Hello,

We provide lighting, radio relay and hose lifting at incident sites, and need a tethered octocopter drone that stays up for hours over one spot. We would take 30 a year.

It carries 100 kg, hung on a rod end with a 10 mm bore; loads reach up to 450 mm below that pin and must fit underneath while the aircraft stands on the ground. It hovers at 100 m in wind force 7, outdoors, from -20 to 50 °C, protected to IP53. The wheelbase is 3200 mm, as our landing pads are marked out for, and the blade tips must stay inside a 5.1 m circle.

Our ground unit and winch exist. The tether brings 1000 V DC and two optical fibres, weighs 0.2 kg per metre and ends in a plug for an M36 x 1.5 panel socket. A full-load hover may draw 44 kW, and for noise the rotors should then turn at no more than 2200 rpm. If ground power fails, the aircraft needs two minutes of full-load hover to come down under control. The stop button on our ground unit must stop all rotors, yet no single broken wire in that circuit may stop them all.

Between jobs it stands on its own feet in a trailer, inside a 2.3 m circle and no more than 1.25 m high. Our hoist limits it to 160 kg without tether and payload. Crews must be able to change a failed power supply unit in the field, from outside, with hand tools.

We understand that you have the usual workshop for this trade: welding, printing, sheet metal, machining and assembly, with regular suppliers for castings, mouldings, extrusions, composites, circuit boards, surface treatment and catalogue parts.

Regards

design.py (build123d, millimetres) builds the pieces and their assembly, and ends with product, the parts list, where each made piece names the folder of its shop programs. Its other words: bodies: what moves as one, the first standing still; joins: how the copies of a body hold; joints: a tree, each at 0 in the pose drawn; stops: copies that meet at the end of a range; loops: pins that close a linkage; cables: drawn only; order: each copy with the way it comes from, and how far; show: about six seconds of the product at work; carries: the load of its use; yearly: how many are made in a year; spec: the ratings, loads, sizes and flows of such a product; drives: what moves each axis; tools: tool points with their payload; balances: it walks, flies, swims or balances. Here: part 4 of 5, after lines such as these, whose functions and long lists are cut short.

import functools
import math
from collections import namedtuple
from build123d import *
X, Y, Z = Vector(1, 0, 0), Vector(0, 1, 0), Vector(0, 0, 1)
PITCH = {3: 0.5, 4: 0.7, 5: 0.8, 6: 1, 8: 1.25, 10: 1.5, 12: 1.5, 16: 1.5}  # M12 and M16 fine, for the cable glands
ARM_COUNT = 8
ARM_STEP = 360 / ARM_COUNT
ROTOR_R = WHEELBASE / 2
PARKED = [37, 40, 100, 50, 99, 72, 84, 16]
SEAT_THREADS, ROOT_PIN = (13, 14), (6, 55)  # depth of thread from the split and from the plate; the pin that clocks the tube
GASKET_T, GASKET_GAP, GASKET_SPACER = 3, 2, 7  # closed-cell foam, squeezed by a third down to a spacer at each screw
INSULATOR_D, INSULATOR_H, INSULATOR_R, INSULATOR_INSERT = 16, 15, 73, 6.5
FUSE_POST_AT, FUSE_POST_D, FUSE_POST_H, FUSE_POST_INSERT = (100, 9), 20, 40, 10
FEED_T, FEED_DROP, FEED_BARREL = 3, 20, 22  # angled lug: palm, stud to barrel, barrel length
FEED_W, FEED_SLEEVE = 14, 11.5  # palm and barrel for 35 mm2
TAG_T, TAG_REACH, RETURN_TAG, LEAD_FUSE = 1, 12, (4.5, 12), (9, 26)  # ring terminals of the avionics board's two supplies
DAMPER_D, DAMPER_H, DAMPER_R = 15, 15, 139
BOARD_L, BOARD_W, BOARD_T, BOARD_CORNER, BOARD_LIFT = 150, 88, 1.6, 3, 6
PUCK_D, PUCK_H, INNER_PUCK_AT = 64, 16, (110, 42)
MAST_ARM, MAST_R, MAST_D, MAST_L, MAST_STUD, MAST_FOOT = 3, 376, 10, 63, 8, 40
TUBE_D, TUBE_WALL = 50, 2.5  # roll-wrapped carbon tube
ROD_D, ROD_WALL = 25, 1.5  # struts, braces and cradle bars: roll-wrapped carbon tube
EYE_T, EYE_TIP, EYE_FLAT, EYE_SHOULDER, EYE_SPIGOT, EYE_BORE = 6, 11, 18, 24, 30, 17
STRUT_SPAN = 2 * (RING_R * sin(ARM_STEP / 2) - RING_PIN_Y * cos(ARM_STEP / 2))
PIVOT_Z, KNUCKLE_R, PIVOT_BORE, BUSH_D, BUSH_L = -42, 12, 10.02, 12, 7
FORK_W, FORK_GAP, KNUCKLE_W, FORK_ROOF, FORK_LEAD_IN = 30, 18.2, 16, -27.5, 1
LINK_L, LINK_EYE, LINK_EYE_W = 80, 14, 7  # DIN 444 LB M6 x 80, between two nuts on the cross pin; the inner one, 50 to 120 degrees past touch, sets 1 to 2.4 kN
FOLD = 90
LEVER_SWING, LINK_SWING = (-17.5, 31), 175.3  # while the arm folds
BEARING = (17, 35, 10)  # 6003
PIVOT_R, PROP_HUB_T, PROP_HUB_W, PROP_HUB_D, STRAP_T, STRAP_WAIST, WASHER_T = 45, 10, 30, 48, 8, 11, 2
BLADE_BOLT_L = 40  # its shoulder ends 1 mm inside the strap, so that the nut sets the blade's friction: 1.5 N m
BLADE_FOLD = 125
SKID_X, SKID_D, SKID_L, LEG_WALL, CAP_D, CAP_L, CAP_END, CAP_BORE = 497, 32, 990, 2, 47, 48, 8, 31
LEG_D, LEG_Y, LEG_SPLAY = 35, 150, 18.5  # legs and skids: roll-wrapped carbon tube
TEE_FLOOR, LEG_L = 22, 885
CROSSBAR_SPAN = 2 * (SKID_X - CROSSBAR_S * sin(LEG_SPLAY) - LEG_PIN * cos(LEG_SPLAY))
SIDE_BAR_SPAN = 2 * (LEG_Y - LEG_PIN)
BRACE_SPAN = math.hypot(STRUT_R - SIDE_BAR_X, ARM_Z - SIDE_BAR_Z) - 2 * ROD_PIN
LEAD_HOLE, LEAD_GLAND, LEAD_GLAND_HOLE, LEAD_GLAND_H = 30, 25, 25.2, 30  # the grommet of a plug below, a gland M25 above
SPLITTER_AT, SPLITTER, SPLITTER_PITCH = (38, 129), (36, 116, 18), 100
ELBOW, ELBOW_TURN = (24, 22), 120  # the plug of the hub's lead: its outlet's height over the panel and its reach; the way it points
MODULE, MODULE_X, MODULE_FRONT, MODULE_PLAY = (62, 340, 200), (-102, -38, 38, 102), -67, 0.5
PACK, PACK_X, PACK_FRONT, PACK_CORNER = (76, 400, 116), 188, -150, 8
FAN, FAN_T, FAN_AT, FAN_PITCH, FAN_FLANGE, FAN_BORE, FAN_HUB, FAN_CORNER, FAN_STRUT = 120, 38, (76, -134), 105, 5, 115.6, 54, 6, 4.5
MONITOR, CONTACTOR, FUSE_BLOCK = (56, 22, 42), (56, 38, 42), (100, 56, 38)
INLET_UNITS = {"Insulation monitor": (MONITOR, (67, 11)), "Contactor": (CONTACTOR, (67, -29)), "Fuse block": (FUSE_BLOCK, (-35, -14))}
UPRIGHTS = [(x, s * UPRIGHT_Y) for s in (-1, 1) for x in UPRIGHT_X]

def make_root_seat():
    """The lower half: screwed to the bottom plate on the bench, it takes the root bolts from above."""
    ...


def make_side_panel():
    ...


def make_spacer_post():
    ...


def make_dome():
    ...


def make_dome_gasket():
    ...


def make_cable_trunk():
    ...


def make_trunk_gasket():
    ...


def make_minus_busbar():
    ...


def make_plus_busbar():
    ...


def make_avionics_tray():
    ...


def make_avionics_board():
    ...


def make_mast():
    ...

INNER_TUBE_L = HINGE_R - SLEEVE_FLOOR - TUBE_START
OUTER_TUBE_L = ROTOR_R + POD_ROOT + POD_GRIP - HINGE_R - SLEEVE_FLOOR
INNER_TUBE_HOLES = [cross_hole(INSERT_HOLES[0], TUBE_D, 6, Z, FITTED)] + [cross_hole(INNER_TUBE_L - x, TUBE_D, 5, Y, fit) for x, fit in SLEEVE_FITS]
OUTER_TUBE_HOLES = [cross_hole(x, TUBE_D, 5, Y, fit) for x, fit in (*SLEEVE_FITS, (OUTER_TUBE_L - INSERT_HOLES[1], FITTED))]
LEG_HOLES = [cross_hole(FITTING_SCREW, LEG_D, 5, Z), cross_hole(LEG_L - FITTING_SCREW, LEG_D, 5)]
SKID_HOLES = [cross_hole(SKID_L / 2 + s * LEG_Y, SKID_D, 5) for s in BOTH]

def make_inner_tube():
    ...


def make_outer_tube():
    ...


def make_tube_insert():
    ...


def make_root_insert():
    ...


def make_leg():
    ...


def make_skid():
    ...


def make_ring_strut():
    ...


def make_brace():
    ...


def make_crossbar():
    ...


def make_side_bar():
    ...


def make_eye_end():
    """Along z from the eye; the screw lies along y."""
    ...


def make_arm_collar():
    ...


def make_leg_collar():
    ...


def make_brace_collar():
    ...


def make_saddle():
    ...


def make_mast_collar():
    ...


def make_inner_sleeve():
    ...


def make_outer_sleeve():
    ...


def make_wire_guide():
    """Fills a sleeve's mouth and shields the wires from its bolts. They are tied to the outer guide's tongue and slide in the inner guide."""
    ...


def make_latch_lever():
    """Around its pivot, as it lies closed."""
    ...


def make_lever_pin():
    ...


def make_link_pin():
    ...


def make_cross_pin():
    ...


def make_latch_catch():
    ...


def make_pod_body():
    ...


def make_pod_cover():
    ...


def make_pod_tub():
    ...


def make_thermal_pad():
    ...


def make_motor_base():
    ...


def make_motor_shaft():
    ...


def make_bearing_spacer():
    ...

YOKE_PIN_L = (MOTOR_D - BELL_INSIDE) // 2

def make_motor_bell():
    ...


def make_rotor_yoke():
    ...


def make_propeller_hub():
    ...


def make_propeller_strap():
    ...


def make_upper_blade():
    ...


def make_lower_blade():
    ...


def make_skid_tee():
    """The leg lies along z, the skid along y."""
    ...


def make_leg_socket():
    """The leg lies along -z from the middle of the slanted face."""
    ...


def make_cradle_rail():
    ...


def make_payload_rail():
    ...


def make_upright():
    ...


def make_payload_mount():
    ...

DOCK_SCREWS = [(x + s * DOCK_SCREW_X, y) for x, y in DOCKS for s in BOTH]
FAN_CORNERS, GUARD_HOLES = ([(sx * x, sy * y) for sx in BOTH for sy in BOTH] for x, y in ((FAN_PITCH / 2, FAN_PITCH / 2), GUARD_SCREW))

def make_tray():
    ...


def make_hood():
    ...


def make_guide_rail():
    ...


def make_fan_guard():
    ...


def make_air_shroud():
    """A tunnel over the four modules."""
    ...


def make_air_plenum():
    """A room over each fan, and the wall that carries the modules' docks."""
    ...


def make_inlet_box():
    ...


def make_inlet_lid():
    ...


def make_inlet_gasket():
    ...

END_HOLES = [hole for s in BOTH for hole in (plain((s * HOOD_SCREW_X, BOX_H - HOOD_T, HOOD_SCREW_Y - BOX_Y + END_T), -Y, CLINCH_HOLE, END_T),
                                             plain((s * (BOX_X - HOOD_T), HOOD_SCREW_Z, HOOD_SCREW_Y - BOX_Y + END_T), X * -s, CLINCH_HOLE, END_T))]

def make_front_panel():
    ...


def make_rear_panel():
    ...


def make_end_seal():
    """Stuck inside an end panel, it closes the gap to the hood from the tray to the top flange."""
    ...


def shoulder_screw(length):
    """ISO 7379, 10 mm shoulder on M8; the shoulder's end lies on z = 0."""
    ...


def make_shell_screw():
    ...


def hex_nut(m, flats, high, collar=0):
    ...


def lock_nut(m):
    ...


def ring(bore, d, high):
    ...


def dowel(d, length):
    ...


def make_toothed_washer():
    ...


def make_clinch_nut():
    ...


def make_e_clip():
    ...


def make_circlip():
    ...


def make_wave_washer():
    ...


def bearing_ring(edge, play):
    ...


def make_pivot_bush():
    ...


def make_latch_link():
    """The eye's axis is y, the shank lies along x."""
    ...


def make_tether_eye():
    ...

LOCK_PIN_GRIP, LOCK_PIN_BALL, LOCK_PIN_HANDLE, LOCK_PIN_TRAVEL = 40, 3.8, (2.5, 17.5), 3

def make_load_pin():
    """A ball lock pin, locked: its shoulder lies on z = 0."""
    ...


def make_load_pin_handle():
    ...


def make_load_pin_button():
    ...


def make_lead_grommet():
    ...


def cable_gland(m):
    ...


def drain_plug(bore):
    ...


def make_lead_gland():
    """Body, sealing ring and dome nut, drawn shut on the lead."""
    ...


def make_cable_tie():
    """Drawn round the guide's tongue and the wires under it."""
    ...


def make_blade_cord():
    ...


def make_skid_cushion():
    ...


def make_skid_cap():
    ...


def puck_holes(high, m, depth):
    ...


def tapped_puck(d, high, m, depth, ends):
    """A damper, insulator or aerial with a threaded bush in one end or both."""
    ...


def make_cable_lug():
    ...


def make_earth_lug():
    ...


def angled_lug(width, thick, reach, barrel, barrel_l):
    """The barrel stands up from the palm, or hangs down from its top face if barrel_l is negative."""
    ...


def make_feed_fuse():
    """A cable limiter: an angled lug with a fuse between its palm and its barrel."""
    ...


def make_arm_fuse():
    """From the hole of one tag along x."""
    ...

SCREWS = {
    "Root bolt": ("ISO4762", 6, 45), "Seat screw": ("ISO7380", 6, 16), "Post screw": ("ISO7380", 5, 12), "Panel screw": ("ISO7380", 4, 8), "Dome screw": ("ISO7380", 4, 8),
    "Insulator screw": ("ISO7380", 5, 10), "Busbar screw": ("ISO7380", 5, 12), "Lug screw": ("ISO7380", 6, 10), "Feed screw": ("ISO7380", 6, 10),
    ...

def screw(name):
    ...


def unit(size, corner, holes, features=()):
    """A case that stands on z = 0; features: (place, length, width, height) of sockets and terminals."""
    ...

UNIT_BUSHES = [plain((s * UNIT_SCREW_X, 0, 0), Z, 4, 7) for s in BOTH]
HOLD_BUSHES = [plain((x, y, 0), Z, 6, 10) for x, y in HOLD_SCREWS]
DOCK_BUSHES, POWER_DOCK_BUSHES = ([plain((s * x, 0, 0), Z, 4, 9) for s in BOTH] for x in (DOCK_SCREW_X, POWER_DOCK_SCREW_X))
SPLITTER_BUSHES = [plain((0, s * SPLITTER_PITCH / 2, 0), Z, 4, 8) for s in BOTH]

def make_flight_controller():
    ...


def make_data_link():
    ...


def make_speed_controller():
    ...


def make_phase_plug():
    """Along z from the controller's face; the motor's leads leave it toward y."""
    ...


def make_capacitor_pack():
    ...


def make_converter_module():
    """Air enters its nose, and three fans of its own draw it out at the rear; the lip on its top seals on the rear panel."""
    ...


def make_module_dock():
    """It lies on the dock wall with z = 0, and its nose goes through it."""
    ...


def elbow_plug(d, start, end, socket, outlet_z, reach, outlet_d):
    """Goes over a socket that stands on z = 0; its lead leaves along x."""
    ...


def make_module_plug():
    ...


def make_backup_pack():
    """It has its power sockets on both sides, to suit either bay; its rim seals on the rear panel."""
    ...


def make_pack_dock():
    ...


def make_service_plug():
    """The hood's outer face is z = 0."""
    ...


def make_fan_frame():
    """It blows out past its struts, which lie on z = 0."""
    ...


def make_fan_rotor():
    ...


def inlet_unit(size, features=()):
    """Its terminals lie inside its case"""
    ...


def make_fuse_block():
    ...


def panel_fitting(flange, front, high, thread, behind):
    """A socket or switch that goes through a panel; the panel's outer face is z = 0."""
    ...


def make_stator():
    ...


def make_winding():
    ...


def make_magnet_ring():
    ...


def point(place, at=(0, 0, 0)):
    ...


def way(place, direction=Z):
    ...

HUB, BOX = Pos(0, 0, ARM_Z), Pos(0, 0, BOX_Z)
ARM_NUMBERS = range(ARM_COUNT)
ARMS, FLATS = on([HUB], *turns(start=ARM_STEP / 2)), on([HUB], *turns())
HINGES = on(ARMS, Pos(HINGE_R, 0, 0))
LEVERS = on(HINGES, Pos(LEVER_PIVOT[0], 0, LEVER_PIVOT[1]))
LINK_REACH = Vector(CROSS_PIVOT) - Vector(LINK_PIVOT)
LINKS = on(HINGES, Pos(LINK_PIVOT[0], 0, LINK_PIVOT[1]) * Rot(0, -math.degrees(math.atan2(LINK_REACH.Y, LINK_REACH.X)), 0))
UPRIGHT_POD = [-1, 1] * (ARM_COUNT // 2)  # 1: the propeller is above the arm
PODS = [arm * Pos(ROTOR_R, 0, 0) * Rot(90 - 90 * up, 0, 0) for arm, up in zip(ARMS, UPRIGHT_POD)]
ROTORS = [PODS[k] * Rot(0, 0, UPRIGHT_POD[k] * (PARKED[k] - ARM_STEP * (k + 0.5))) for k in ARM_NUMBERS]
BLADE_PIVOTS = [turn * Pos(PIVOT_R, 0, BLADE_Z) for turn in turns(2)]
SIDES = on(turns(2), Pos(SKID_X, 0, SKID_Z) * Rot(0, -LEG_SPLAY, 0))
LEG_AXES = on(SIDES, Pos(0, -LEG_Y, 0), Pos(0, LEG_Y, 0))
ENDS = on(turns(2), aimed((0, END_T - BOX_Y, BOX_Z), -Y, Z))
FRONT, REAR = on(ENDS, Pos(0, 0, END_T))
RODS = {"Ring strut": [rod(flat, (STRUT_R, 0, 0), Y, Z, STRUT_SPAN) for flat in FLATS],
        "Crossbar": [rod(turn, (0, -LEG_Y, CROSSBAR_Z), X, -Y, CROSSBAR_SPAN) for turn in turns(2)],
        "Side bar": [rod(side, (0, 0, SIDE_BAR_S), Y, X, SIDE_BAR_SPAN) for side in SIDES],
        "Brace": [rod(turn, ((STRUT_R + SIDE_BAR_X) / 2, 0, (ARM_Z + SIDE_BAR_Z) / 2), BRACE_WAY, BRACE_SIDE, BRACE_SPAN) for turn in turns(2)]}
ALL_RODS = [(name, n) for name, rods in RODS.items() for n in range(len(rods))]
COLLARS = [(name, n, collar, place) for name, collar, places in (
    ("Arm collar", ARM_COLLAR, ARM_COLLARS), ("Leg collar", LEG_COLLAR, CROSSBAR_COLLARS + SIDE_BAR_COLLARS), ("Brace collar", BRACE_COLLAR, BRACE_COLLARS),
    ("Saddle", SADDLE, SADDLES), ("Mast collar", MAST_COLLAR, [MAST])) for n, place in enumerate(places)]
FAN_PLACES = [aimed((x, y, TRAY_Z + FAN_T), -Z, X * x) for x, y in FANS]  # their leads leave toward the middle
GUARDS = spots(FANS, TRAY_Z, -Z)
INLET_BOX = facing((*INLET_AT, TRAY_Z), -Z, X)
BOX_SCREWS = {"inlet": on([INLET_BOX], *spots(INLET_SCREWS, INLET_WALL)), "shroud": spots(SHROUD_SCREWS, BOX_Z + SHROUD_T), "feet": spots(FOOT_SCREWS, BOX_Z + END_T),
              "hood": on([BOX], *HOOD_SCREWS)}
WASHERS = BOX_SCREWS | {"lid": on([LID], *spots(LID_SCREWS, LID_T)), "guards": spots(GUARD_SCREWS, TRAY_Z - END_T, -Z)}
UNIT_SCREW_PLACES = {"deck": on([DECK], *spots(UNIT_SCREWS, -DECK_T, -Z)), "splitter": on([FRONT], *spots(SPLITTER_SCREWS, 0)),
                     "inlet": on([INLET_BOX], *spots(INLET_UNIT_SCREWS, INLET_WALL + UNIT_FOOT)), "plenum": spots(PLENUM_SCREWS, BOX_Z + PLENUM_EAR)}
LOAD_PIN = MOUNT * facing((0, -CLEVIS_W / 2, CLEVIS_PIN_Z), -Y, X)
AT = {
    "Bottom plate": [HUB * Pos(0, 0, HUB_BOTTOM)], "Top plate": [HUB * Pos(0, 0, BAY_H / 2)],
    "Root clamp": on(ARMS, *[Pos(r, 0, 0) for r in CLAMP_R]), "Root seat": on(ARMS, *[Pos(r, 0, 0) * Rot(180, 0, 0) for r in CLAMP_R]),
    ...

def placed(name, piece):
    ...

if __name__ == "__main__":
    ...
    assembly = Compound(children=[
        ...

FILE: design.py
        *placed("Root seat", make_root_seat()),  # Root seat
        *placed("Seat screw", screw("Seat screw")),  # Seat screw
        *placed("Root pin", dowel(*ROOT_PIN)),  # Root pin
        *placed("Spacer post", make_spacer_post()),  # Spacer post
        *placed("Side panel", make_side_panel()),  # Side panel
        *placed("Post screw", screw("Post screw")),  # Post screw
        *placed("Panel screw", screw("Panel screw")),  # Panel screw
        *placed("Dome gasket", make_dome_gasket()),  # Dome gasket
        *placed("Dome", make_dome()),  # Dome
        *placed("Dome spacer", ring(4.3, GASKET_SPACER, GASKET_GAP)),  # Dome spacer
        *placed("Dome screw", screw("Dome screw")),  # Dome screw
        *placed("Cable trunk", make_cable_trunk()),  # Cable trunk
        *placed("Trunk gasket", make_trunk_gasket()),  # Trunk gasket
        *placed("Minus busbar", make_minus_busbar()),  # Minus busbar
        *placed("Plus busbar", make_plus_busbar()),  # Plus busbar
        *placed("Insulator", tapped_puck(INSULATOR_D, INSULATOR_H, 5, INSULATOR_INSERT, 2)),  # Insulator
        *placed("Insulator screw", screw("Insulator screw")),  # Insulator screw
        *placed("Busbar screw", screw("Busbar screw")),  # Busbar screw
        *placed("Cable lug", make_cable_lug()),  # Cable lug
        *placed("Fuse post", tapped_puck(FUSE_POST_D, FUSE_POST_H, 6, FUSE_POST_INSERT, 2)),  # Fuse post
        *placed("Fuse post screw", screw("Fuse post screw")),  # Fuse post screw
        *placed("Arm fuse", make_arm_fuse()),  # Arm fuse
        *placed("Feed fuse", make_feed_fuse()),  # Feed fuse
        *placed("Feed lug", angled_lug(FEED_W, FEED_T, FEED_DROP, FEED_SLEEVE, -FEED_BARREL)),  # Feed lug
        *placed("Pack lug", angled_lug(16, FEED_T, FEED_DROP, 14, -FEED_BARREL)),  # Pack lug
        *placed("Lead fuse", angled_lug(11, TAG_T, TAG_REACH, *LEAD_FUSE)),  # Lead fuse
        *placed("Return tag", angled_lug(11, TAG_T, TAG_REACH, *RETURN_TAG)),  # Return tag
        *placed("Feed screw", screw("Feed screw")),  # Feed screw
        *placed("Lug screw", screw("Lug screw")),  # Lug screw
        *placed("Damper", tapped_puck(DAMPER_D, DAMPER_H, 4, 5.5, 2)),  # Damper
        *placed("Damper screw", screw("Damper screw")),  # Damper screw
        *placed("Avionics tray", make_avionics_tray()),  # Avionics tray
        *placed("Avionics board", make_avionics_board()),  # Avionics board
        *placed("Board spacer", ring(3.2, 6, BOARD_LIFT)),  # Board spacer
        *placed("Board screw", screw("Board screw")),  # Board screw
        *placed("Board nut", lock_nut(3)),  # Board nut
        *placed("Flight controller", make_flight_controller()),  # Flight controller
        *placed("Data link", make_data_link()),  # Data link
        *placed("Unit screw", screw("Unit screw")),  # Unit screw
        *placed("GNSS receiver", tapped_puck(PUCK_D, PUCK_H, 6, 10, 1)),  # GNSS receiver
        *placed("Receiver screw", screw("Receiver screw")),  # Receiver screw
        *placed("Mast collar", make_mast_collar()),  # Mast collar
        *placed("Mast", make_mast()),  # Mast
        *placed("Cable gland", cable_gland(12)),  # Cable gland
        *placed("Inner tube", make_inner_tube()),  # Inner tube
        *placed("Outer tube", make_outer_tube()),  # Outer tube
        *placed("Root insert", make_root_insert()),  # Root insert
        *placed("Tube insert", make_tube_insert()),  # Tube insert
        *placed("Wire guide", make_wire_guide()),  # Wire guide
        *placed("Cable tie", make_cable_tie()),  # Cable tie

        *placed("Blade cord", make_blade_cord()),  # Blade cord
        *placed("Arm collar", make_arm_collar()),  # Arm collar
        *placed("Leg collar", make_leg_collar()),  # Leg collar
        *placed("Brace collar", make_brace_collar()),  # Brace collar
        *placed("Saddle", make_saddle()),  # Saddle
        *placed("Collar screw", screw("Collar screw")),  # Collar screw
        *placed("Ring strut", make_ring_strut()),  # Ring strut
        *placed("Crossbar", make_crossbar()),  # Crossbar
        *placed("Side bar", make_side_bar()),  # Side bar
        *placed("Brace", make_brace()),  # Brace
        *placed("Eye end", make_eye_end()),  # Eye end
        *placed("Eye screw", screw("Eye screw")),  # Eye screw
        *placed("Inner sleeve", make_inner_sleeve()),  # Inner sleeve
        *placed("Outer sleeve", make_outer_sleeve()),  # Outer sleeve
        *placed("Sleeve bolt", screw("Sleeve bolt")),  # Sleeve bolt
        *placed("Sleeve nut", lock_nut(5)),  # Sleeve nut
        *placed("Pinch screw", screw("Pinch screw")),  # Pinch screw
        *placed("Pivot bush", make_pivot_bush()),  # Pivot bush
        *placed("Hinge pin", shoulder_screw(FORK_W)),  # Hinge pin
        *placed("Hinge nut", lock_nut(8)),  # Hinge nut
        *placed("Latch lever", make_latch_lever()),  # Latch lever
        *placed("Lever pin", make_lever_pin()),  # Lever pin
        *placed("Link pin", make_link_pin()),  # Link pin
        *placed("E-clip", make_e_clip()),  # E-clip
        *placed("Latch link", make_latch_link()),  # Latch link
        *placed("Cross pin", make_cross_pin()),  # Cross pin
        *placed("Jam nut", hex_nut(6, 10, 9)),  # Jam nut
        *placed("Link nut", hex_nut(6, 10, 3)),  # Link nut
        *placed("Latch catch", make_latch_catch()),  # Latch catch
        *placed("Catch screw", screw("Catch screw")),  # Catch screw
        *placed("Pod body", make_pod_body()),  # Pod body
        *placed("Pod cover", make_pod_cover()),  # Pod cover
        *placed("Pod tub", make_pod_tub()),  # Pod tub
        *placed("Blind plug", drain_plug(0)),  # Blind plug
        *placed("Drain plug", drain_plug(2.5)),  # Drain plug
        *placed("Shell screw", make_shell_screw()),  # Shell screw
        *placed("Pod bolt", screw("Pod bolt")),  # Pod bolt
        *placed("Pod nut", lock_nut(5)),  # Pod nut
        *placed("Pod clamp screw", screw("Pod clamp screw")),  # Pod clamp screw
        *placed("Thermal pad", make_thermal_pad()),  # Thermal pad
        *placed("Speed controller", make_speed_controller()),  # Speed controller
        *placed("Phase plug", make_phase_plug()),  # Phase plug
        *placed("Capacitor pack", make_capacitor_pack()),  # Capacitor pack
        *placed("Pod screw", screw("Pod screw")),  # Pod screw
        *placed("Motor base", make_motor_base()),  # Motor base
        *placed("Motor screw", screw("Motor screw")),  # Motor screw
        *placed("Stator", make_stator()),  # Stator
        *placed("Winding", make_winding()),  # Winding
        *placed("Stator dowel", dowel(3, 10)),  # Stator dowel
        *placed("Bearing outer ring", bearing_ring(BEARING[1], 0.2)),  # Bearing outer ring
        *placed("Bearing inner ring", bearing_ring(BEARING[0], -0.2)),  # Bearing inner ring
        *placed("Circlip", make_circlip()),  # Circlip
        *placed("Wave washer", make_wave_washer()),  # Wave washer
        *placed("Bearing spacer", make_bearing_spacer()),  # Bearing spacer
        *placed("Motor shaft", make_motor_shaft()),  # Motor shaft
        *placed("Motor bell", make_motor_bell()),  # Motor bell
        *placed("Rotor yoke", make_rotor_yoke()),  # Rotor yoke
        *placed("Yoke pin", dowel(3, YOKE_PIN_L)),  # Yoke pin
        *placed("Magnet ring", make_magnet_ring()),  # Magnet ring
        *placed("Shaft washer", ring(8.4, 21, 4)),  # Shaft washer
        *placed("Shaft screw, thread lock", screw("Shaft screw, thread lock")),  # Shaft screw, thread lock
        *placed("Propeller hub", make_propeller_hub()),  # Propeller hub
        *placed("Hub screw, thread lock", screw("Hub screw, thread lock")),  # Hub screw, thread lock
        *placed("Propeller strap", make_propeller_strap()),  # Propeller strap
        *placed("Blade bolt", shoulder_screw(BLADE_BOLT_L)),  # Blade bolt
        *placed("Blade nut", lock_nut(8)),  # Blade nut
        *placed("Blade washer", ring(10.5, 20, WASHER_T)),  # Blade washer
        *placed("Upper blade", make_upper_blade()),  # Upper blade
        *placed("Lower blade", make_lower_blade()),  # Lower blade
        *placed("Skid", make_skid()),  # Skid
        *placed("Skid cap", make_skid_cap()),  # Skid cap
        *placed("Skid cushion", make_skid_cushion()),  # Skid cushion
        *placed("Skid tee", make_skid_tee()),  # Skid tee
        *placed("Leg", make_leg()),  # Leg
        *placed("Leg socket", make_leg_socket()),  # Leg socket
        *placed("Leg screw", screw("Leg screw")),  # Leg screw
        *placed("Socket screw, thread lock", screw("Socket screw, thread lock")),  # Socket screw, thread lock
        *placed("Cradle rail", make_cradle_rail()),  # Cradle rail
        *placed("Payload rail", make_payload_rail()),  # Payload rail
        *placed("Rail screw", screw("Rail screw")),  # Rail screw
        *placed("Payload mount", make_payload_mount()),  # Payload mount
        *placed("Mount bolt", screw("Mount bolt")),  # Mount bolt
        *placed("Load pin", make_load_pin()),  # Load pin
        *placed("Load pin handle", make_load_pin_handle()),  # Load pin handle
        *placed("Load pin button", make_load_pin_button()),  # Load pin button
        *placed("Tether eye", make_tether_eye()),  # Tether eye
        *placed("Tray", make_tray()),  # Tray
        *placed("Hood", make_hood()),  # Hood
        *placed("Front panel", make_front_panel()),  # Front panel
        *placed("Rear panel", make_rear_panel()),  # Rear panel
        *placed("Box screw, thread lock", screw("Box screw, thread lock")),  # Box screw, thread lock
        *placed("Air shroud", make_air_shroud()),  # Air shroud
        *placed("Air plenum", make_air_plenum()),  # Air plenum
        *placed("Fan frame", make_fan_frame()),  # Fan frame
        *placed("Fan rotor", make_fan_rotor()),  # Fan rotor
        *placed("Fan guard", make_fan_guard()),  # Fan guard
        *placed("Fan screw", screw("Fan screw")),  # Fan screw
        *placed("Fan nut", lock_nut(4)),  # Fan nut
        *placed("Guard screw", screw("Guard screw")),  # Guard screw
        *placed("Toothed washer", make_toothed_washer()),  # Toothed washer
        *placed("End seal", make_end_seal()),  # End seal
        *placed("Clinch nut", make_clinch_nut()),  # Clinch nut
        *placed("Earth screw", screw("Earth screw")),  # Earth screw
        *placed("Earth lug", make_earth_lug()),  # Earth lug
        *placed("Earth nut", lock_nut(5)),  # Earth nut
        *placed("Lead grommet", make_lead_grommet()),  # Lead grommet
        *placed("Service plug", make_service_plug()),  # Service plug
        *placed("Lead gland", make_lead_gland()),  # Lead gland
        *placed("Gland nut", hex_nut(LEAD_GLAND, 32, 6)),  # Gland nut
        *placed("Upright", make_upright()),  # Upright
        *placed("Upright screw", screw("Upright screw")),  # Upright screw
        *placed("Upright bolt", screw("Upright bolt")),  # Upright bolt
        *placed("Guide rail", make_guide_rail()),  # Guide rail
        *placed("Guide screw", screw("Guide screw")),  # Guide screw
        *placed("Converter module", make_converter_module()),  # Converter module
        *placed("Module screw", screw("Module screw")),  # Module screw
        *placed("Module dock", make_module_dock()),  # Module dock
        *placed("Module plug", make_module_plug()),  # Module plug
        *placed("Backup pack", make_backup_pack()),  # Backup pack
        *placed("Pack screw", screw("Pack screw")),  # Pack screw
        *placed("Pack dock", make_pack_dock()),  # Pack dock
        *placed("Dock screw", screw("Dock screw")),  # Dock screw
        *placed("Tether socket", panel_fitting(46, 40, 24, 36, 20)),  # Tether socket
        *placed("Tether socket nut", hex_nut(36, 42, 5)),  # Tether socket nut
        *placed("Service socket", panel_fitting(24, 20, 11, 20, 14)),  # Service socket
        *placed("Arming switch", panel_fitting(28, 24, 10, 20, 14)),  # Arming switch
        *placed("Charge socket", panel_fitting(28, 26, 14, 20, 14)),  # Charge socket
        *placed("Panel nut", hex_nut(20, 23, 3)),  # Panel nut
        *placed("Warning lamp", panel_fitting(11, 9, 6, 8, 14)),  # Warning lamp
        *placed("Lamp nut", hex_nut(8, 10, 2)),  # Lamp nut
        *placed("Lead plug", elbow_plug(24, 3, 32, (20, 11), *ELBOW, 10)),  # Lead plug
        *placed("CAN splitter", unit(SPLITTER, 3, SPLITTER_BUSHES)),  # CAN splitter
        *placed("Inlet box", make_inlet_box()),  # Inlet box
        *placed("Inlet gasket", make_inlet_gasket()),  # Inlet gasket
        *placed("Lid spacer", ring(4.3, GASKET_SPACER, GASKET_GAP)),  # Lid spacer
        *placed("Inlet lid", make_inlet_lid()),  # Inlet lid
        *placed("Lid screw", screw("Lid screw")),  # Lid screw
        *placed("Inlet gland", cable_gland(16)),  # Inlet gland
        *placed("Insulation monitor", inlet_unit(MONITOR)),  # Insulation monitor
        *placed("Contactor", inlet_unit(CONTACTOR)),  # Contactor
        *placed("Fuse block", make_fuse_block()),  # Fuse block
    ])


# ---- Pieces
ALLOY, HARD_ALLOY, SHEET_ALLOY = "aluminium 6061-T6", "aluminium 7075-T6", "aluminium 5052-H32"
BLACK, CHARCOAL = "#1c1d21 anodised", "#25272e paint"
CARBON_DENSITY = 1.55  # g/cm3


def thread(male, d, start, end, pitch=None):
    return {"male": male, "d": d, "pitch": pitch or PITCH[d], "from": list(Vector(start)), "to": list(Vector(end))}


def bushes(holes):
    return [thread(False, h.d, h.at, h.at + h.along * h.depth) for h in holes]


def bought(name, material, finish, grams, **more):
    return {"bought": name, "material": material, "finish": finish, "grams": grams, **more}


def standard(name):
    return {"bought": name, "finish": "stainless steel"}


def fitting(name, finish, grams, d=20, pitch=1):
    return bought(name, "zinc alloy", finish, grams, threads=[thread(True, d, (0, 0, 0), Z * -14, pitch)])


def shoulder(length, grams):
    return bought(f"shoulder screw 10 x {length}, M8, ISO 7379, 12.9", "alloy steel 12.9", "zinc flake steel", grams, threads=[thread(True, 8, Z * -2.8, Z * -13)])


# Stock tube with two thirds of its fibres lengthwise and the rest round it. A glass ply on each face parts the carbon from the aluminium fittings.
# Inserts, sleeves and eye ends are bonded with toughened epoxy, which also seals the cut ends and holes; bolts and pins go in wet with sealant.
def carbon_tube(d, wall, length, holes=()):
    name = f"roll-wrapped carbon fibre tube {d} x {d - 2 * wall:g}, glass-faced, matt lacquer, cut to {length:.4g}" + ", cross-drilled" * bool(holes)
    return bought(name, "carbon fibre laminate", "#25272e plastic", round(CARBON_DENSITY * math.pi * (d - wall) * wall * length / 1000))


MADE = [
    (HARD_ALLOY, CHARCOAL, ["Top plate", "Bottom plate"]), (ALLOY, CHARCOAL, ["Side panel"]),
    (HARD_ALLOY, "#34373c hard anodised", ["Inner sleeve", "Outer sleeve"]), (HARD_ALLOY, "#1c1d21 hard anodised", ["Latch lever"]),
    (HARD_ALLOY, BLACK, ["Propeller hub", "Propeller strap"]),
    (ALLOY, BLACK, ["Root clamp", "Root seat", "Spacer post", "Arm collar", "Leg collar", "Brace collar", "Saddle", "Mast collar", "Mast", "Eye end", "Pod body", "Motor base",
                    "Motor bell", "Skid tee", "Leg socket", "Cradle rail", "Payload rail", "Guide rail", "Payload mount", "Inlet box"]),
    (ALLOY, "aluminium", ["Bearing spacer"]), (ALLOY, "#6d7076 anodised", ["Upright", "Root insert", "Tube insert"]),
    (SHEET_ALLOY, "#141517 paint", ["Tray", "Hood", "Front panel", "Rear panel", "Fan guard", "Inlet lid"]), (SHEET_ALLOY, "aluminium", ["Air shroud"]),
    ("alloy steel 42CrMo4", "nickel", ["Lever pin", "Link pin", "Cross pin", "Motor shaft"]),  # bar bought quenched and tempered to 30 HRC; fitted with MoS2 grease
    ("stainless spring steel 301", "stainless steel", ["Latch catch"]),
    ("mild steel S235", "#1c1d21 paint", ["Rotor yoke"]), ("copper", "tin", ["Minus busbar", "Plus busbar"]), ("ASA", "#2d3441 plastic", ["Dome"]),
    ("foam", "black rubber", ["Dome gasket", "Trunk gasket", "End seal", "Inlet gasket"]),  # closed-cell EPDM
    ("PA12", "#202226 plastic", ["Cable trunk", "Wire guide", "Air plenum"]), ("PA6-GF30", "#202226 plastic", ["Pod cover", "Pod tub"]),
    ("phenolic laminate", "#3d4a36 plastic", ["Avionics tray"]), ("silicone", "#8fa3b8 plastic", ["Thermal pad"]), ("FR4", "green", ["Avionics board"])]
PIECES = {name: {"folder": name.lower().replace(" ", "_"), "material": material, "finish": finish} for material, finish, names in MADE for name in names}
PIECES["Latch catch"]["flexible"] = True
PIECES["Mast"]["threads"] = [thread(True, 6, Z * -2, Z * -MAST_STUD), thread(True, 6, Z * (MAST_L + 2), Z * (MAST_L + MAST_STUD))]
PIECES["Mast collar"]["threads"] = [thread(False, 6, Z * MAST_FOOT, Z * TUBE_D / 2)]
PIECES |= {name: standard(f"{norm} M{m}x{length}") for name, (norm, m, length) in SCREWS.items()}
MOTOR_SET = "frameless outrunner motor 128 x 42, 36N42P, 45 rpm/V, 75 V, 12 kW peak, sensorless"
FAN_SET = "axial fan 120 x 120 x 38, 48 V 31 W, 380 m3/h, 360 Pa, ball bearings, IP68, with plug"
LOCK_PIN = "ball lock pin 10 x 40, T handle, stainless, 43 kN double shear"
PIECES |= {
    "Inner tube": carbon_tube(TUBE_D, TUBE_WALL, INNER_TUBE_L, INNER_TUBE_HOLES), "Outer tube": carbon_tube(TUBE_D, TUBE_WALL, OUTER_TUBE_L, OUTER_TUBE_HOLES),
    "Leg": carbon_tube(LEG_D, LEG_WALL, LEG_L, LEG_HOLES), "Skid": carbon_tube(SKID_D, LEG_WALL, SKID_L, SKID_HOLES),
    **{name: carbon_tube(ROD_D, ROD_WALL, span - 2 * EYE_SHOULDER)
       for name, span in (("Ring strut", STRUT_SPAN), ("Brace", BRACE_SPAN), ("Crossbar", CROSSBAR_SPAN), ("Side bar", SIDE_BAR_SPAN))},
    "Root bolt": {"bought": "ISO4762 M6x45", "finish": "zinc flake steel"},  # class 10.9
    "Root pin": standard("ISO2338 {}x{}".format(*ROOT_PIN)),
    **{name: bought(f"folding propeller blade 55 x 20 inch, {hand}, carbon laminate, balanced pair, 3000 rpm, 10 mm eye", "carbon fibre laminate", "#4b505c plastic", 240)
       for name, hand in (("Upper blade", "anticlockwise"), ("Lower blade", "clockwise"))},
    "Blade nut": standard("ISO7040 M8"), "Earth nut": standard("ISO7040 M5"), "Clinch nut": standard("CLINCH M4"), "Yoke pin": standard(f"ISO2338 3x{YOKE_PIN_L}"),
    "Link nut": standard("ISO4035 M6"), "Fan nut": standard("ISO10511 M4"),
    "Sleeve nut": standard("ISO7040 M5"), "Pod nut": standard("ISO7040 M5"), "Hinge nut": standard("ISO7040 M8"),
    "Shell screw": standard("TAPPING 3.5x16"), "Board nut": standard("ISO10511 M3"), "E-clip": standard("DIN6799 5"), "Stator dowel": {"bought": "ISO2338 3x10"},
    "Bearing inner ring": {"bought": "BEARING 6003"}, "Bearing outer ring": {"bought": "BEARING 6003"},
    "Hinge pin": shoulder(FORK_W, 33), "Blade bolt": shoulder(BLADE_BOLT_L, 39),
    "Jam nut": bought("high hex nut DIN 6330 M6, 10 across flats, 9 high, stainless A2", "stainless steel 304", "stainless steel", 4.3, threads=[thread(False, 6, (0, 0, 0), Z * 9)]),
    "Load pin": bought(LOCK_PIN, "stainless steel 304", "stainless steel", 38), "Load pin handle": bought(LOCK_PIN, "pa6", "black plastic", 8.5),
    "Load pin button": bought(LOCK_PIN, "aluminium", "red", 0.8),
    "Pivot bush": bought("flanged composite bush 10 x 12 x 7, flange 18", "mild steel strip with sintered bronze and PTFE lining", "tin-plated steel", 2.9),
    "Latch link": bought("swing bolt DIN 444 LB M6 x 80, threaded to the eye, stainless A2-70", "stainless steel 304", "stainless steel", 22, threads=[thread(True, 6, X * (LINK_EYE / 2 + 3), X * LINK_L)]),
    "Circlip": bought("internal circlip DIN 472 35 x 1.5", "spring steel", "blackened steel", 3.5, flexible=True),
    "Wave washer": bought("wave spring washer for bearing 6003, 34.6 x 29 x 0.4, 60 N", "spring steel", "bright steel", 0.9, flexible=True),
    "Shaft washer": bought("thick washer DIN 7349 M8, 8.4 x 21 x 4", "stainless steel 304", "stainless steel", 9),
    "Blade washer": bought("ptfe washer M10, 10.5 x 20 x 2", "ptfe", "white plastic", 1),
    "Stator": bought(MOTOR_SET, "electrical steel", "#55585c paint", 1430), "Winding": bought(MOTOR_SET, "copper", "copper", 680),
    "Magnet ring": bought(MOTOR_SET, "neodymium magnet", "nickel", 345),
    "Speed controller": bought("potted FOC speed controller, 18S, 180 A peak, PWM and CAN, isolated enable input, with 1.8 m leads and phase socket", "aluminium", "#2a2c30 paint", 290),
    "Phase plug": bought("keyed three-pole motor plug, 8 mm contacts, 180 A, sealed, IP67", "PA6", "#d9a521 plastic", 24),
    "Capacitor pack": bought("potted capacitor pack 4 x 470 uF 100 V, IP67", "aluminium", "#243a66 plastic", 55),
    "Blind plug": bought("blanking plug for a 4 mm hole, head 8", "rubber EPDM", "black rubber", 0.1),
    "Drain plug": bought("drain plug for a 4 mm hole, head 8, with 0.3 mm stainless mesh", "rubber EPDM", "black rubber", 0.1),
    "Converter module": bought("slide-in isolated DC converter module, 1000 V in, 73.8 V 18 kW and 48 V 2 A out, CAN, fan-cooled, IP54", "aluminium", "aluminium", 6500,
                               threads=bushes(HOLD_BUSHES)),
    "Module dock": bought("blind-mate power connector, 100 V 250 A with six signal contacts, floating 1.5 mm, IP67 mated", "PA6", "black plastic", 150, threads=bushes(POWER_DOCK_BUSHES)),
    "Module plug": bought("angled locking plug, two poles and earth, 1500 V 30 A, touch-proof, IP67", "PA6", "#e2481c plastic", 40),
    "Backup pack": bought("slide-in lithium polymer battery 18S 66.6 V 16 Ah 30C, IP65, with protection, thermistor, heater, 400 A fuse, precharge and power button",
                          "ABS", "#23262c plastic", 7200, threads=bushes(HOLD_BUSHES)),
    "Pack dock": bought("blind-mate battery connector, 100 V 10 A and CAN, floating 1.5 mm, IP67 mated", "PA6", "black plastic", 45, threads=bushes(DOCK_BUSHES)),
    "Service plug": bought("single-pole battery plug, keyed, locking, touch-proof, 350 A, for 50 mm2, IP67", "PA6", "#e2481c plastic", 60),
    "Arm fuse": bought("bolt-down fast fuse BS 88 LET, 180 A, 150 V DC", "ceramic", "white plastic", 25),
    "Feed fuse": bought("cable limiter fuse 315 A 150 V DC, angled M6 palm, barrel for 35 mm2", "ceramic", "white plastic", 48),
    "Lead fuse": bought("ring terminal M6 with in-line fuse 3 A 125 V DC", "PA6", "black plastic", 6), "Return tag": bought("angled ring terminal 0.5 mm2, M6", "copper, tinned", "tin", 1.3),
    "Fan frame": bought(FAN_SET, "PBT-GF30", "black plastic", 250), "Fan rotor": bought(FAN_SET, "PBT-GF30", "black plastic", 130),
    "Insulation monitor": bought("insulation and current monitor 1500 V DC, with 100 A shunt, contactor output and CAN, 24 V", "ABS", "grey plastic", 120),
    "Contactor": bought("two-pole DC contactor 1000 V 100 A, normally open, coil 24 V 4 W with suppressor", "PA6", "black plastic", 300),
    "Fuse block": bought("touch-proof distribution block 1000 V DC, 16 mm2 in, four ways out with earth, each with a 25 A gPV fuse 10 x 38", "PA6", "grey plastic", 190),
    "CAN splitter": bought("potted CAN and 24 V splitter, five ports and a lamp output", "ABS", "grey plastic", 80, threads=bushes(SPLITTER_BUSHES)),
    "Flight controller": bought("flight controller with three inertial sensors and barometer, two 5 V inlets", "ABS", "#b8452a plastic", 110, threads=bushes(UNIT_BUSHES)),
    "Data link": bought("fibre data link 100 Mbit/s with 2.4 and 5.8 GHz radio and two-pole latching enable relay, 24 V", "ABS", "grey plastic", 120, threads=bushes(UNIT_BUSHES)),
    "GNSS receiver": bought("RTK GNSS receiver with compass, 5 V", "ASA", "white plastic", 55, threads=[thread(False, 6, (0, 0, 0), Z * 10)]),
    "Damper": bought("silicone gel mount 15 x 15 M4, two tapped holes, 1.5 N/mm, for 0.1 to 0.3 kg", "silicone", "#8fa3b8 rubber", 6,
                     threads=[thread(False, 4, (0, 0, 0), Z * 5.5), thread(False, 4, Z * DAMPER_H, Z * (DAMPER_H - 5.5))]),
    "Insulator": bought("standoff insulator 16 x 15, M5 inserts, 600 V", "bakelite", "#a3281e plastic", 8, threads=bushes(puck_holes(INSULATOR_H, 5, INSULATOR_INSERT))),
    "Fuse post": bought("standoff insulator 20 x 40, M6 inserts, 600 V", "bakelite", "#a3281e plastic", 26, threads=bushes(puck_holes(FUSE_POST_H, 6, FUSE_POST_INSERT))),
    "Board spacer": bought("spacer sleeve 3.2 x 6 x 6, nylon", "PA6", "white plastic", 0.2),
    **{name: bought("spacer sleeve 4.3 x 7 x 2, aluminium", "aluminium", "aluminium", 0.13) for name in ("Dome spacer", "Lid spacer")},
    "Earth lug": bought("bare ring terminal 6 mm2, M5", "copper, tinned", "tin", 2.2),
    "Cable lug": bought("tubular cable lug 16 mm2, M6", "copper, tinned", "tin", 4.9), "Feed lug": bought("angled ring terminal 35 mm2, M6, 90 degrees", "copper, tinned", "tin", 14),
    "Pack lug": bought("angled ring terminal 50 mm2, M6, 90 degrees", "copper, tinned", "tin", 20),
    "Toothed washer": bought("toothed lock washer DIN 6797 A 4.3, stainless", "stainless steel 304", "stainless steel", 0.1),
    "Cable tie": bought("cable tie 4.8 x 200, nylon, 220 N", "PA6", "black plastic", 0.8, flexible=True),
    "Blade cord": bought("elastic cord loop 4 x 320", "rubber EPDM", "black rubber", 5),
    "Lead gland": bought("cable gland M25 x 1.5, cable 9 to 17 mm, nylon, IP68", "PA6", "black plastic", 19, threads=[thread(True, LEAD_GLAND, (0, 0, 0), Z * -9, 1.5)]),
    "Gland nut": bought("hex lock nut M25x1.5, 32 across flats, nylon", "PA6", "black plastic", 3, threads=[thread(False, LEAD_GLAND, (0, 0, 0), Z * 6, 1.5)]),
    "Skid cushion": bought("rubber sleeve for 32 mm tube, 58 x 80", "rubber EPDM", "#26282c rubber", 165),
    "Skid cap": bought("rubber ferrule for 32 mm tube, 47 x 48", "rubber EPDM", "#3a3c40 rubber", 47),
    "Lead grommet": bought("rubber grommet for a 30 mm hole, 30 x 22, 1.5 mm panel", "rubber EPDM", "black rubber", 3.5, flexible=True),
    "Cable gland": {"bought": "GLAND M12", "finish": "black plastic"}, "Inlet gland": {"bought": "GLAND M16", "finish": "black plastic"},
    "Tether eye": bought("eye bolt DIN580 M10, 230 kg, stainless A2", "stainless steel 304", "stainless steel", 93, threads=[thread(True, 10, Z * -17, (0, 0, 0))]),
    "Tether socket": fitting("locking circular tether socket M36, 1500 V 80 A, with two fibres, IP67", "black paint", 160, 36, 1.5),
    "Tether socket nut": bought("hex lock nut M36x1.5, 42 across flats", "brass", "nickel", 20, threads=[thread(False, 36, (0, 0, 0), Z * 5, 1.5)]),
    "Service socket": fitting("GX20 aviation connector, panel socket, 4 pins, 10 A", "nickel", 20),
    "Lead plug": bought("GX20 aviation connector, angled cable plug, 4 pins, 10 A", "zinc alloy", "nickel", 32),
    "Warning lamp": fitting("LED indicator lamp M8, 24 V 0.2 W, IP67", "nickel", 5, 8, 0.75),
    "Lamp nut": bought("hex lock nut M8x0.75, 10 across flats", "brass", "nickel", 0.6, threads=[thread(False, 8, (0, 0, 0), Z * 2, 0.75)]),
    "Arming switch": fitting("latching push switch M20, two poles, 24 V 2 A, IP65", "red plastic", 22),
    "Charge socket": fitting("charging socket M20, 100 V 10 A, with cap", "#e6e2cf plastic", 20),
    "Panel nut": bought("hex lock nut M20x1, 23 across flats", "brass", "nickel", 3, threads=[thread(False, 20, (0, 0, 0), Z * 3, 1)]),
}


# ---- Bodies, joins and joints
def copy(piece, n=0):
    return f"{piece}-{n + 1}"


def share(piece, k, parts=ARM_COUNT):
    """The copies of a piece that belong to arm k, or to part k of so many."""
    each = len(AT[piece]) // parts
    return [copy(piece, k * each + n) for n in range(each)]


def every(piece):
    return share(piece, 0, 1)


def on_arm(k, *pieces):
    return [name for piece in pieces for name in share(piece, k)]


def blades(k):
    return share("Upper blade" if UPRIGHT_POD[k] > 0 else "Lower blade", k // 2, ARM_COUNT // 2)


def drain_plugs(k):
    """Those of the cover and of the body."""
    return on_arm(k, "Blind plug", "Drain plug")[::UPRIGHT_POD[k]]


def of_set(piece, sets, name):
    """The copies of a piece that stand at one of its sets of places."""
    start = sum(len(sets[key]) for key in list(sets)[:list(sets).index(name)])
    return every(piece)[start:start + len(sets[name])]


def eyes(name, n):
    return share("Eye end", ALL_RODS.index((name, n)), len(ALL_RODS))


def hinge(name, parent, child, place, at, axis, **more):
    return {"name": name, "type": "hinge", "on": parent, "moves": child, "at": list(point(place, at)), "axis": list(way(place, axis)), **more}


def across_arm(k):
    """The turn that sets propeller k square to its arm."""
    return (ARM_STEP * (k + 0.5) - PARKED[k]) % 180 - 90


def along_arm(k, n):
    """The turn that then lays blade n back along the arm."""
    return -math.copysign(90, way(ROTORS[k] * BLADE_PIVOTS[n], Y).rotate(Axis.Z, across_arm(k)).dot(way(ARMS[k], X)))


BODIES, JOINS, JOINTS, LOOPS, STOPS = {"frame": []}, [], [], [], []
for k in ARM_NUMBERS:
    arm, lever, link, rotor = (f"{body} {k + 1}" for body in ("arm", "lever", "link", "rotor"))
    inner_tube, outer_tube, inner_sleeve, outer_sleeve, base, bell, yoke = on_arm(
        k, "Inner tube", "Outer tube", "Inner sleeve", "Outer sleeve", "Motor base", "Motor bell", "Rotor yoke")
    BODIES[arm] = [*on_arm(k, "Outer tube", "Outer sleeve", "Pivot bush", "Link pin", "Pod body", "Pod cover", "Pod tub", "Shell screw", "Pod bolt", "Pod nut", "Pod clamp screw", "Thermal pad",
                           "Speed controller", "Capacitor pack", "Pod screw", "Motor base", "Motor screw", "Stator", "Winding", "Stator dowel", "Bearing outer ring",
                           "Circlip", "Wave washer", "Phase plug", "Blind plug", "Drain plug", "Cable tie", "Blade cord"), *share("Tube insert", k)[1:],
                   *[name for piece in ("Wire guide", "Sleeve bolt", "Sleeve nut", "Pinch screw", "E-clip") for name in share(piece, 2 * k + 1, 2 * ARM_COUNT)]]
    BODIES[lever] = on_arm(k, "Latch lever", "Latch catch", "Catch screw")
    BODIES[link] = on_arm(k, "Latch link", "Cross pin", "Jam nut", "Link nut")
    BODIES[rotor] = on_arm(k, "Motor shaft", "Motor bell", "Rotor yoke", "Yoke pin", "Magnet ring", "Bearing inner ring", "Bearing spacer", "Shaft washer", "Shaft screw, thread lock",
                           "Propeller hub", "Hub screw, thread lock", "Propeller strap", "Blade bolt", "Blade nut", "Blade washer")
    JOINS += [[insert, tube_name, "glue"] for insert, tube_name in zip(on_arm(k, "Root insert", "Tube insert"), [inner_tube] * 2 + [outer_tube] * 2)]
    JOINS += [[inner_sleeve, inner_tube, "glue"], [outer_sleeve, outer_tube, "glue"], [copy("Pod body", k), outer_tube, "clamp"], [copy("Arm collar", k), inner_tube, "clamp"],
              *[[bush, outer_sleeve, "press"] for bush in share("Pivot bush", k)], [copy("Stator", k), base, "glue"], [copy("Stator dowel", k), base, "glue"],
              [bell, copy("Motor shaft", k), "press"], [yoke, bell, "glue"], *[[pin, bell, "glue"] for pin in share("Yoke pin", k)], [copy("Magnet ring", k), yoke, "glue"],
              [copy("Root pin", k), share("Root seat", k)[0], "glue"], [copy("Cable tie", k), share("Wire guide", k)[1], "tie"], [copy("Blade cord", k), outer_tube, "tie"],
              [*on_arm(k, "Phase plug", "Speed controller"), "press"], *[[plug, host, "press"] for plug, host in zip(drain_plugs(k), on_arm(k, "Pod cover", "Pod body"))]]
    JOINTS += [hinge(f"fold {k + 1}", "frame", arm, HINGES[k], Z * PIVOT_Z, Y, range=[-0.1, FOLD], holds_by=[copy("Latch lever", k), outer_sleeve]),
               hinge(f"latch {k + 1}", "frame", lever, LEVERS[k], (0, 0, 0), -Y, range=list(LEVER_SWING)),
               hinge(link, arm, link, LINKS[k], (0, 0, 0), -Y, range=[0, LINK_SWING], after={rotor: across_arm(k)}),
               hinge(rotor, arm, rotor, ARMS[k], X * ROTOR_R, Z)]
    LOOPS += [{"between": [link, lever], "at": list(point(LINKS[k], X * LINK_REACH.length)), "axis": list(way(LINKS[k], Y))}]
    STOPS += [{"joint": f"fold {k + 1}", "at": angle, "between": [inner_sleeve, outer_sleeve]} for angle in (0, FOLD)]
    STOPS += [{"joint": link, "at": LINK_SWING, "between": [inner_sleeve, outer_sleeve]}]
    for n, name in enumerate(blades(k)):
        body = f"blade {k + 1}{'ab'[n]}"
        BODIES[body] = [name]
        JOINTS += [hinge(body, rotor, body, ROTORS[k] * BLADE_PIVOTS[n], (0, 0, 0), Z, range=[-BLADE_FOLD, BLADE_FOLD], holds_by=[share("Blade washer", k)[n], name])]
GRIPPED = {"Leg collar": every("Leg") * 2, "Brace collar": ["Side bar-1", "Ring strut-1", "Side bar-2", copy("Ring strut", ARM_COUNT // 2)],
           "Saddle": ["Crossbar-1"] * 3 + ["Crossbar-2"] * 3, "Mast collar": [copy("Inner tube", MAST_ARM)]}
JOINS += [[copy(piece, n), held, "clamp"] for piece, tubes in GRIPPED.items() for n, held in enumerate(tubes)]
JOINS += [[eye, copy(name, n), "glue"] for name, n in ALL_RODS for eye in eyes(name, n)]
JOINS += [[name, "Hood-1", "snap"] for name in every("Lead grommet")]
CLINCHED = ["Front panel-1"] * len(END_HOLES) + ["Rear panel-1"] * len(END_HOLES)
JOINS += [[nut, sheet, "press"] for nut, sheet in zip(every("Clinch nut"), CLINCHED)]
BODIES |= {"load pin": ["Load pin-1", "Load pin handle-1"], "release button": ["Load pin button-1"]}
JOINTS += [hinge("load pin", "frame", "load pin", LOAD_PIN, (0, 0, 0), Z),  # captive between shoulder and balls
           {"name": "release", "type": "slide", "on": "load pin", "moves": "release button", "at": list(point(LOAD_PIN, Z * LOCK_PIN_HANDLE[1])), "axis": list(way(LOAD_PIN, -Z)),
            "range": [0, LOCK_PIN_TRAVEL]}]
JOINS += [[rubber, copy("Skid", n // 2), "press"] for piece in ("Skid cap", "Skid cushion") for n, rubber in enumerate(every(piece))]
JOINS += [[seal, ("Front panel-1", "Rear panel-1")[n // 2], "glue"] for n, seal in enumerate(every("End seal"))]
JOINS += [[plug, copy("Backup pack", n // 2), "press"] for n, plug in enumerate(every("Service plug"))]
JOINS += [[plug, module, "press"] for plug, module in zip(every("Module plug"), every("Converter module"))] + [["Lead plug-1", "Service socket-2", "press"]]
for n, place in enumerate(FAN_PLACES):
    BODIES[f"fan {n + 1}"] = [copy("Fan rotor", n)]
    JOINTS += [hinge(f"fan {n + 1}", "frame", f"fan {n + 1}", place, (0, 0, 0), Z)]


# ---- Order of assembly
def put(copies, out=Z, travel=40):
    """A step for each direction among the copies; out is the way they come from, in the piece's own frame."""
    steps = {}
    for name in [copies] if isinstance(copies, str) else copies:
        piece, number = name.rsplit("-", 1)
        steps.setdefault(tuple(round(v, 6) + 0.0 for v in way(AT[piece][int(number) - 1], out)), []).append(name)
    return [{"put": names, "from": list(direction), "travel": travel} for direction, names in steps.items()]


def together(copies, place, out, travel):
    return [{"put": copies, "from": list(way(place, out)), "travel": travel}]


def group(name, steps, place, out, travel):
    return [{"group": name, "steps": steps}, *together([f"@{name}"], place, out, travel)]

def collar_screws(*collars):
    return put([copy("Collar screw", i) for i, (piece, n, _, _) in enumerate(COLLARS) if copy(piece, n) in collars])


def rod_group(name, n):
    """A rod gets its collars and its eyes."""
    carried = [copy(piece, i) for piece, tubes in GRIPPED.items() for i, held in enumerate(tubes) if held == copy(name, n)]
    steps = put(copy(name, n)) + [s for collar in carried[::-1] for s in put(collar, X, 560)] + collar_screws(*carried) + put(eyes(name, n), -Z)
    return group(f"{name.lower()} {n + 1}", steps, RODS[name][n][0], Y, 60)


def eye_screws(name, n):
    return put([eye.replace("Eye end", "Eye screw") for eye in eyes(name, n)])


def rod_steps(name, n):
    return rod_group(name, n) + eye_screws(name, n)


def side_frame_steps(n):
    legs = range(2 * n, 2 * n + 2)
    steps = put(copy("Skid", n))
    for leg, s in zip(legs, (-1, 1)):
        collars = [copy("Leg collar", leg + 4), copy("Leg collar", leg)]
        steps += put(copy("Skid tee", leg), Y * s, 400) + put(copy("Leg", leg), X, 70)
        steps += [step for collar in collars for step in together([collar], LEG_AXES[leg], Z, 500)] + collar_screws(*collars)
        steps += put(copy("Leg socket", leg), Z, 70) + put(share("Leg screw", leg, 4), Z, 60)
    return group(f"side frame {n + 1}", steps + put(share("Skid cushion", n, 2), Z, 300) + put(share("Skid cap", n, 2), Z, 60) + rod_steps("Side bar", n), SIDES[n], X, 100)


def clinched(sheet):
    return put(sheet) + put([nut for nut, host in zip(every("Clinch nut"), CLINCHED) if host == sheet], Z, 10)


def box_screws(name):
    return put(of_set("Toothed washer", WASHERS, name), Z, 10) + put(of_set("Box screw, thread lock", BOX_SCREWS, name))


def unit_screw_steps(name):
    return put(of_set("Unit screw", UNIT_SCREW_PLACES, name), Z, 60)


def inlet_steps():
    """The inlet box is wired on the tray, which lies upside down on the bench."""
    shell = [step for piece in ("Inlet box", "Tether socket", "Tether socket nut", "Earth screw", "Earth lug", "Earth nut") for step in put(copy(piece), Z, 25)]
    shell += [step for gland in every("Inlet gland") + every("Cable gland")[2:] for step in put(gland, Z, 60)]
    return [*group("inlet box", shell, INLET_BOX, Z, 20), *box_screws("inlet"), *put([copy(name) for name in INLET_UNITS], Z, 60), *unit_screw_steps("inlet"),
            *put("Inlet gasket-1"), *put(every("Lid spacer")), *put("Inlet lid-1"), *put(of_set("Toothed washer", WASHERS, "lid")), *put(every("Lid screw"))]


def fan_steps(n):
    nuts = [step for nut, (x, _) in zip(share("Fan nut", n, 2), FAN_CORNERS) for step in together([nut], GUARDS[n], X * math.copysign(1, x), 20)]
    steps = put(copy("Fan guard", n)) + put([copy("Fan frame", n), copy("Fan rotor", n)], -Z) + nuts + put(share("Fan screw", n, 2))
    return group(f"fan {n + 1} on its guard", steps, GUARDS[n], Z, FAN_T + 2)


def box_steps():
    """The docks are wired while the box is open; their feeders go up through the hood as it is lowered."""
    seals, dock_screws = every("End seal"), every("Dock screw")
    tray = put("Tray-1") + put(every("Guide rail")) + put(every("Guide screw")) + put(every("Pack dock")) + put(dock_screws[:len(DOCK_SCREWS)]) + inlet_steps()
    tray += fan_steps(0) + fan_steps(1) + put(of_set("Toothed washer", WASHERS, "guards")) + put(every("Guard screw"))
    plenum = put("Air plenum-1") + put(every("Module dock"), Z, 30) + put(dock_screws[len(DOCK_SCREWS):])
    front = clinched("Front panel-1") + put("CAN splitter-1") + unit_screw_steps("splitter") + together(seals[:2], FRONT, -Z, 30)
    fittings = put(every("Service socket") + every("Arming switch") + every("Charge socket") + every("Warning lamp")) + put(every("Panel nut") + every("Lamp nut"), Z, 20)
    hood = put("Hood-1") + put(every("Lead grommet"), Z, 20) + put(every("Lead gland")) + put(every("Gland nut"), Z, 20)
    return [*put(every("Cradle rail") + every("Payload rail")), *put("Tether eye-1"), *group("tray", tray, BOX, Z, 70), *put(every("Rail screw"), Z, 50),
            *put("Payload mount-1", -Z, 60), *put(every("Mount bolt"), Z, 60), *group("plenum", plenum, BOX, Z, 60), *unit_screw_steps("plenum"), *put("Air shroud-1", Y, 300), *box_screws("shroud"),
            *group("front panel", front, ENDS[0], Z, 60), *group("rear panel", clinched("Rear panel-1") + together(seals[2:], REAR, -Z, 30), ENDS[1], Z, 60), *box_screws("feet"), *fittings,
            *group("hood", hood, BOX, Z, 280), *box_screws("hood"), *put(every("Upright")), *put(every("Upright screw")[:-len(UPRIGHTS)]), *put(every("Upright bolt"), Z, 50),
            *put("Trunk gasket-1"), *put("Cable trunk-1")]


def slide_in_steps():
    """Modules and packs go into the finished aircraft, and come out of it the same way."""
    return [*put(every("Converter module"), Y, MODULE[1]), *put(every("Module screw")), *put(every("Module plug")),
            *put(every("Backup pack"), Y, PACK[1]), *put(every("Pack screw")), *put(every("Service plug"), Z, 115), *put("Lead plug-1")]


def hub_floor_steps():
    """The feeders are screwed to the busbars from above, once the floor is on the legs."""
    insulators, screws = every("Insulator"), every("Busbar screw")
    steps = put("Bottom plate-1") + put("Cable gland-2") + put(every("Spacer post")) + put(every("Post screw")[::2]) + put(every("Root seat"), -Z) + put(every("Seat screw")) + put(every("Root pin"))
    steps += put(insulators[:4] + every("Fuse post")) + put(every("Insulator screw") + every("Fuse post screw"))
    steps += group("minus busbar", put("Minus busbar-1") + put(insulators[4:]) + put(screws[:4]), HUB, Z, 80) + put(screws[4:8]) + put("Plus busbar-1") + put(screws[8:])
    feeds = [name for piece in ("Feed fuse", "Feed lug", "Pack lug", "Lead fuse", "Return tag") for name in every(piece)]
    return group("hub floor", steps, HUB, Z, 80) + put(every("Socket screw, thread lock") + every("Upright screw")[-len(UPRIGHTS):]) + put(feeds, Z, 70) + put(every("Feed screw"), Z, 50)


def sleeve_steps(k, end):
    """Bolts and pinch screw of the inner (0) or outer (1) sleeve."""
    return [step for piece in ("Sleeve bolt", "Sleeve nut", "Pinch screw") for step in put(share(piece, 2 * k + end, 2 * ARM_COUNT), Z, 70)]


def inner_arm_steps(k):
    collars = [copy("Arm collar", k)] + ["Mast collar-1"] * (k == MAST_ARM)
    steps = put(copy("Inner tube", k)) + put(on_arm(k, "Root insert", "Tube insert")[:2], -X, 180) + put(copy("Inner sleeve", k), X, 100)
    steps += put(share("Wire guide", k)[0], -X, 100) + sleeve_steps(k, 0) + [step for collar in collars for step in put(collar, -X, 600)] + collar_screws(*collars)
    return group(f"inner arm {k + 1}", steps, ARMS[k], Z, 80) + put(share("Root clamp", k))


def motor_steps(k):
    rings = [list(pair) for pair in zip(share("Bearing inner ring", k), share("Bearing outer ring", k))]
    bell = put(copy("Motor shaft", k)) + put(copy("Motor bell", k)) + put(copy("Rotor yoke", k), -Z, 70) + put(share("Yoke pin", k), -Z, 10) + put(copy("Magnet ring", k), -Z, 70)
    return [*put(copy("Motor base", k)), *put(rings[0], -Z), *put(copy("Circlip", k), -Z), *put(copy("Bearing spacer", k), Z, 50), *put(copy("Wave washer", k)), *put(rings[1]),
            *put(copy("Stator dowel", k)), *put(on_arm(k, "Stator", "Winding"), Z, 50), *group(f"bell {k + 1}", bell, PODS[k], Z, 80),
            *put(copy("Shaft washer", k)), *put(copy("Shaft screw, thread lock", k))]


def outer_arm_steps(k):
    """The controller's own leads go down the outer tube with the pod, and down the inner one as the arm is offered up."""
    screws = share("Pod screw", k)
    pod = [*put(copy("Pod body", k)), *put(copy("Thermal pad", k), Z, 60), *put(on_arm(k, "Speed controller", "Capacitor pack"), Z, 60), *put(screws[:4], Z, 60),
           *put(copy("Pod cover", k), Z, 80), *put(screws[4:], Z, 50), *group(f"motor {k + 1}", motor_steps(k), PODS[k], Z, 50), *put(share("Motor screw", k), Z, 80),
           *put(copy("Phase plug", k), Z, 60), *put(copy("Pod tub", k), -Z, 80), *put(share("Shell screw", k), Z, 70), *put(drain_plugs(k), Z, 10)]
    guide = [*put(share("Wire guide", k)[1]), {"put": [copy("Cable tie", k)], "in_place": "tied"}]
    steps = [*put(copy("Outer tube", k)), *put(share("Tube insert", k)[1:], -X, 100), *put(copy("Outer sleeve", k), -X, 100), *put(share("Pivot bush", k)),
             {"put": [copy("Blade cord", k)], "in_place": "wound"}, *group(f"pod {k + 1}", pod, PODS[k], X, 100), *put(copy("Pod bolt", k), Z, 80), *put(copy("Pod nut", k)),
             *put(share("Pod clamp screw", k)), *group(f"guide {k + 1}", guide, ARMS[k], -X, 100), *sleeve_steps(k, 1)]
    return group(f"outer arm {k + 1}", steps, ARMS[k], X, 60) + put(copy("Hinge pin", k), Z, 50) + put(copy("Hinge nut", k))


def latch_steps(k):
    lever = [*put(copy("Latch lever", k)), *put(copy("Latch catch", k), -Z), *put(copy("Catch screw", k)), *put(copy("Cross pin", k)),
             *group(f"link {k + 1}", put(copy("Latch link", k)) + put(copy("Jam nut", k), -Z), LINKS[k], -X, 20), *put(copy("Link nut", k), Z, 20)]
    return group(f"latch {k + 1}", lever, ARMS[k], Z, 40) + put(on_arm(k, "Lever pin", "Link pin")) + put(share("E-clip", k), -X, 15)


def propeller_steps(k):
    washers = share("Blade washer", k)
    steps = [*put(copy("Propeller hub", k)), *put(washers[:2]), *together(blades(k), PODS[k], Z, 40), *put(washers[2:]),
             *put(copy("Propeller strap", k)), *put(share("Blade bolt", k), Z, 50), *put(share("Blade nut", k), Z, 20)]
    return group(f"propeller {k + 1}", steps, PODS[k], Z, 40) + put(share("Hub screw, thread lock", k), Z, 60)


def hub_roof_steps():
    roof = put("Top plate-1") + put(every("Damper")) + put(every("Damper screw")[:4]) + put("Cable gland-1")
    return [*group("hub roof", roof, HUB, Z, 60), *put(every("Root bolt"), Z, 60), *put(every("Post screw")[1::2]), *put(every("Side panel")), *put(every("Panel screw"))]


def avionics_steps():
    """The arms' lugs and fuses go in through the hatch, which the tray then covers."""
    deck = [*put("Avionics tray-1"), *put(["Flight controller-1", "Data link-1", "GNSS receiver-2"]), *put(of_set("Unit screw", UNIT_SCREW_PLACES, "deck") + every("Receiver screw")),
            *put(every("Board spacer")), *put("Avionics board-1"), *put(every("Board screw")), *put(every("Board nut"))]
    return [*put(every("Cable lug"), Z, 70), *put(every("Arm fuse"), Z, 50), *put(every("Lug screw"), Z, 60), *group("avionics", deck, HUB, Z, 60), *put(every("Damper screw")[4:])]


ORDER = [*rod_group("Crossbar", 0), *rod_group("Crossbar", 1), *box_steps(), *side_frame_steps(0), *side_frame_steps(1), *eye_screws("Crossbar", 0), *eye_screws("Crossbar", 1),
         *hub_floor_steps(), *[step for k in ARM_NUMBERS for step in inner_arm_steps(k)], *hub_roof_steps(),
         *[step for k in ARM_NUMBERS for step in rod_steps("Ring strut", k)], *rod_steps("Brace", 0), *rod_steps("Brace", 1),
         *[step for k in ARM_NUMBERS for step in outer_arm_steps(k) + latch_steps(k)], *avionics_steps(), *put("Mast-1"), *put("GNSS receiver-1"),
         *put("Dome gasket-1", Z, 70), *put(every("Dome spacer"), Z, 10), *put("Dome-1", Z, 70), *put(every("Dome screw")),
         *slide_in_steps(),
         *[step for k in ARM_NUMBERS for step in propeller_steps(k)], *put(["Load pin-1", "Load pin handle-1", "Load pin button-1"], Z, 60)]
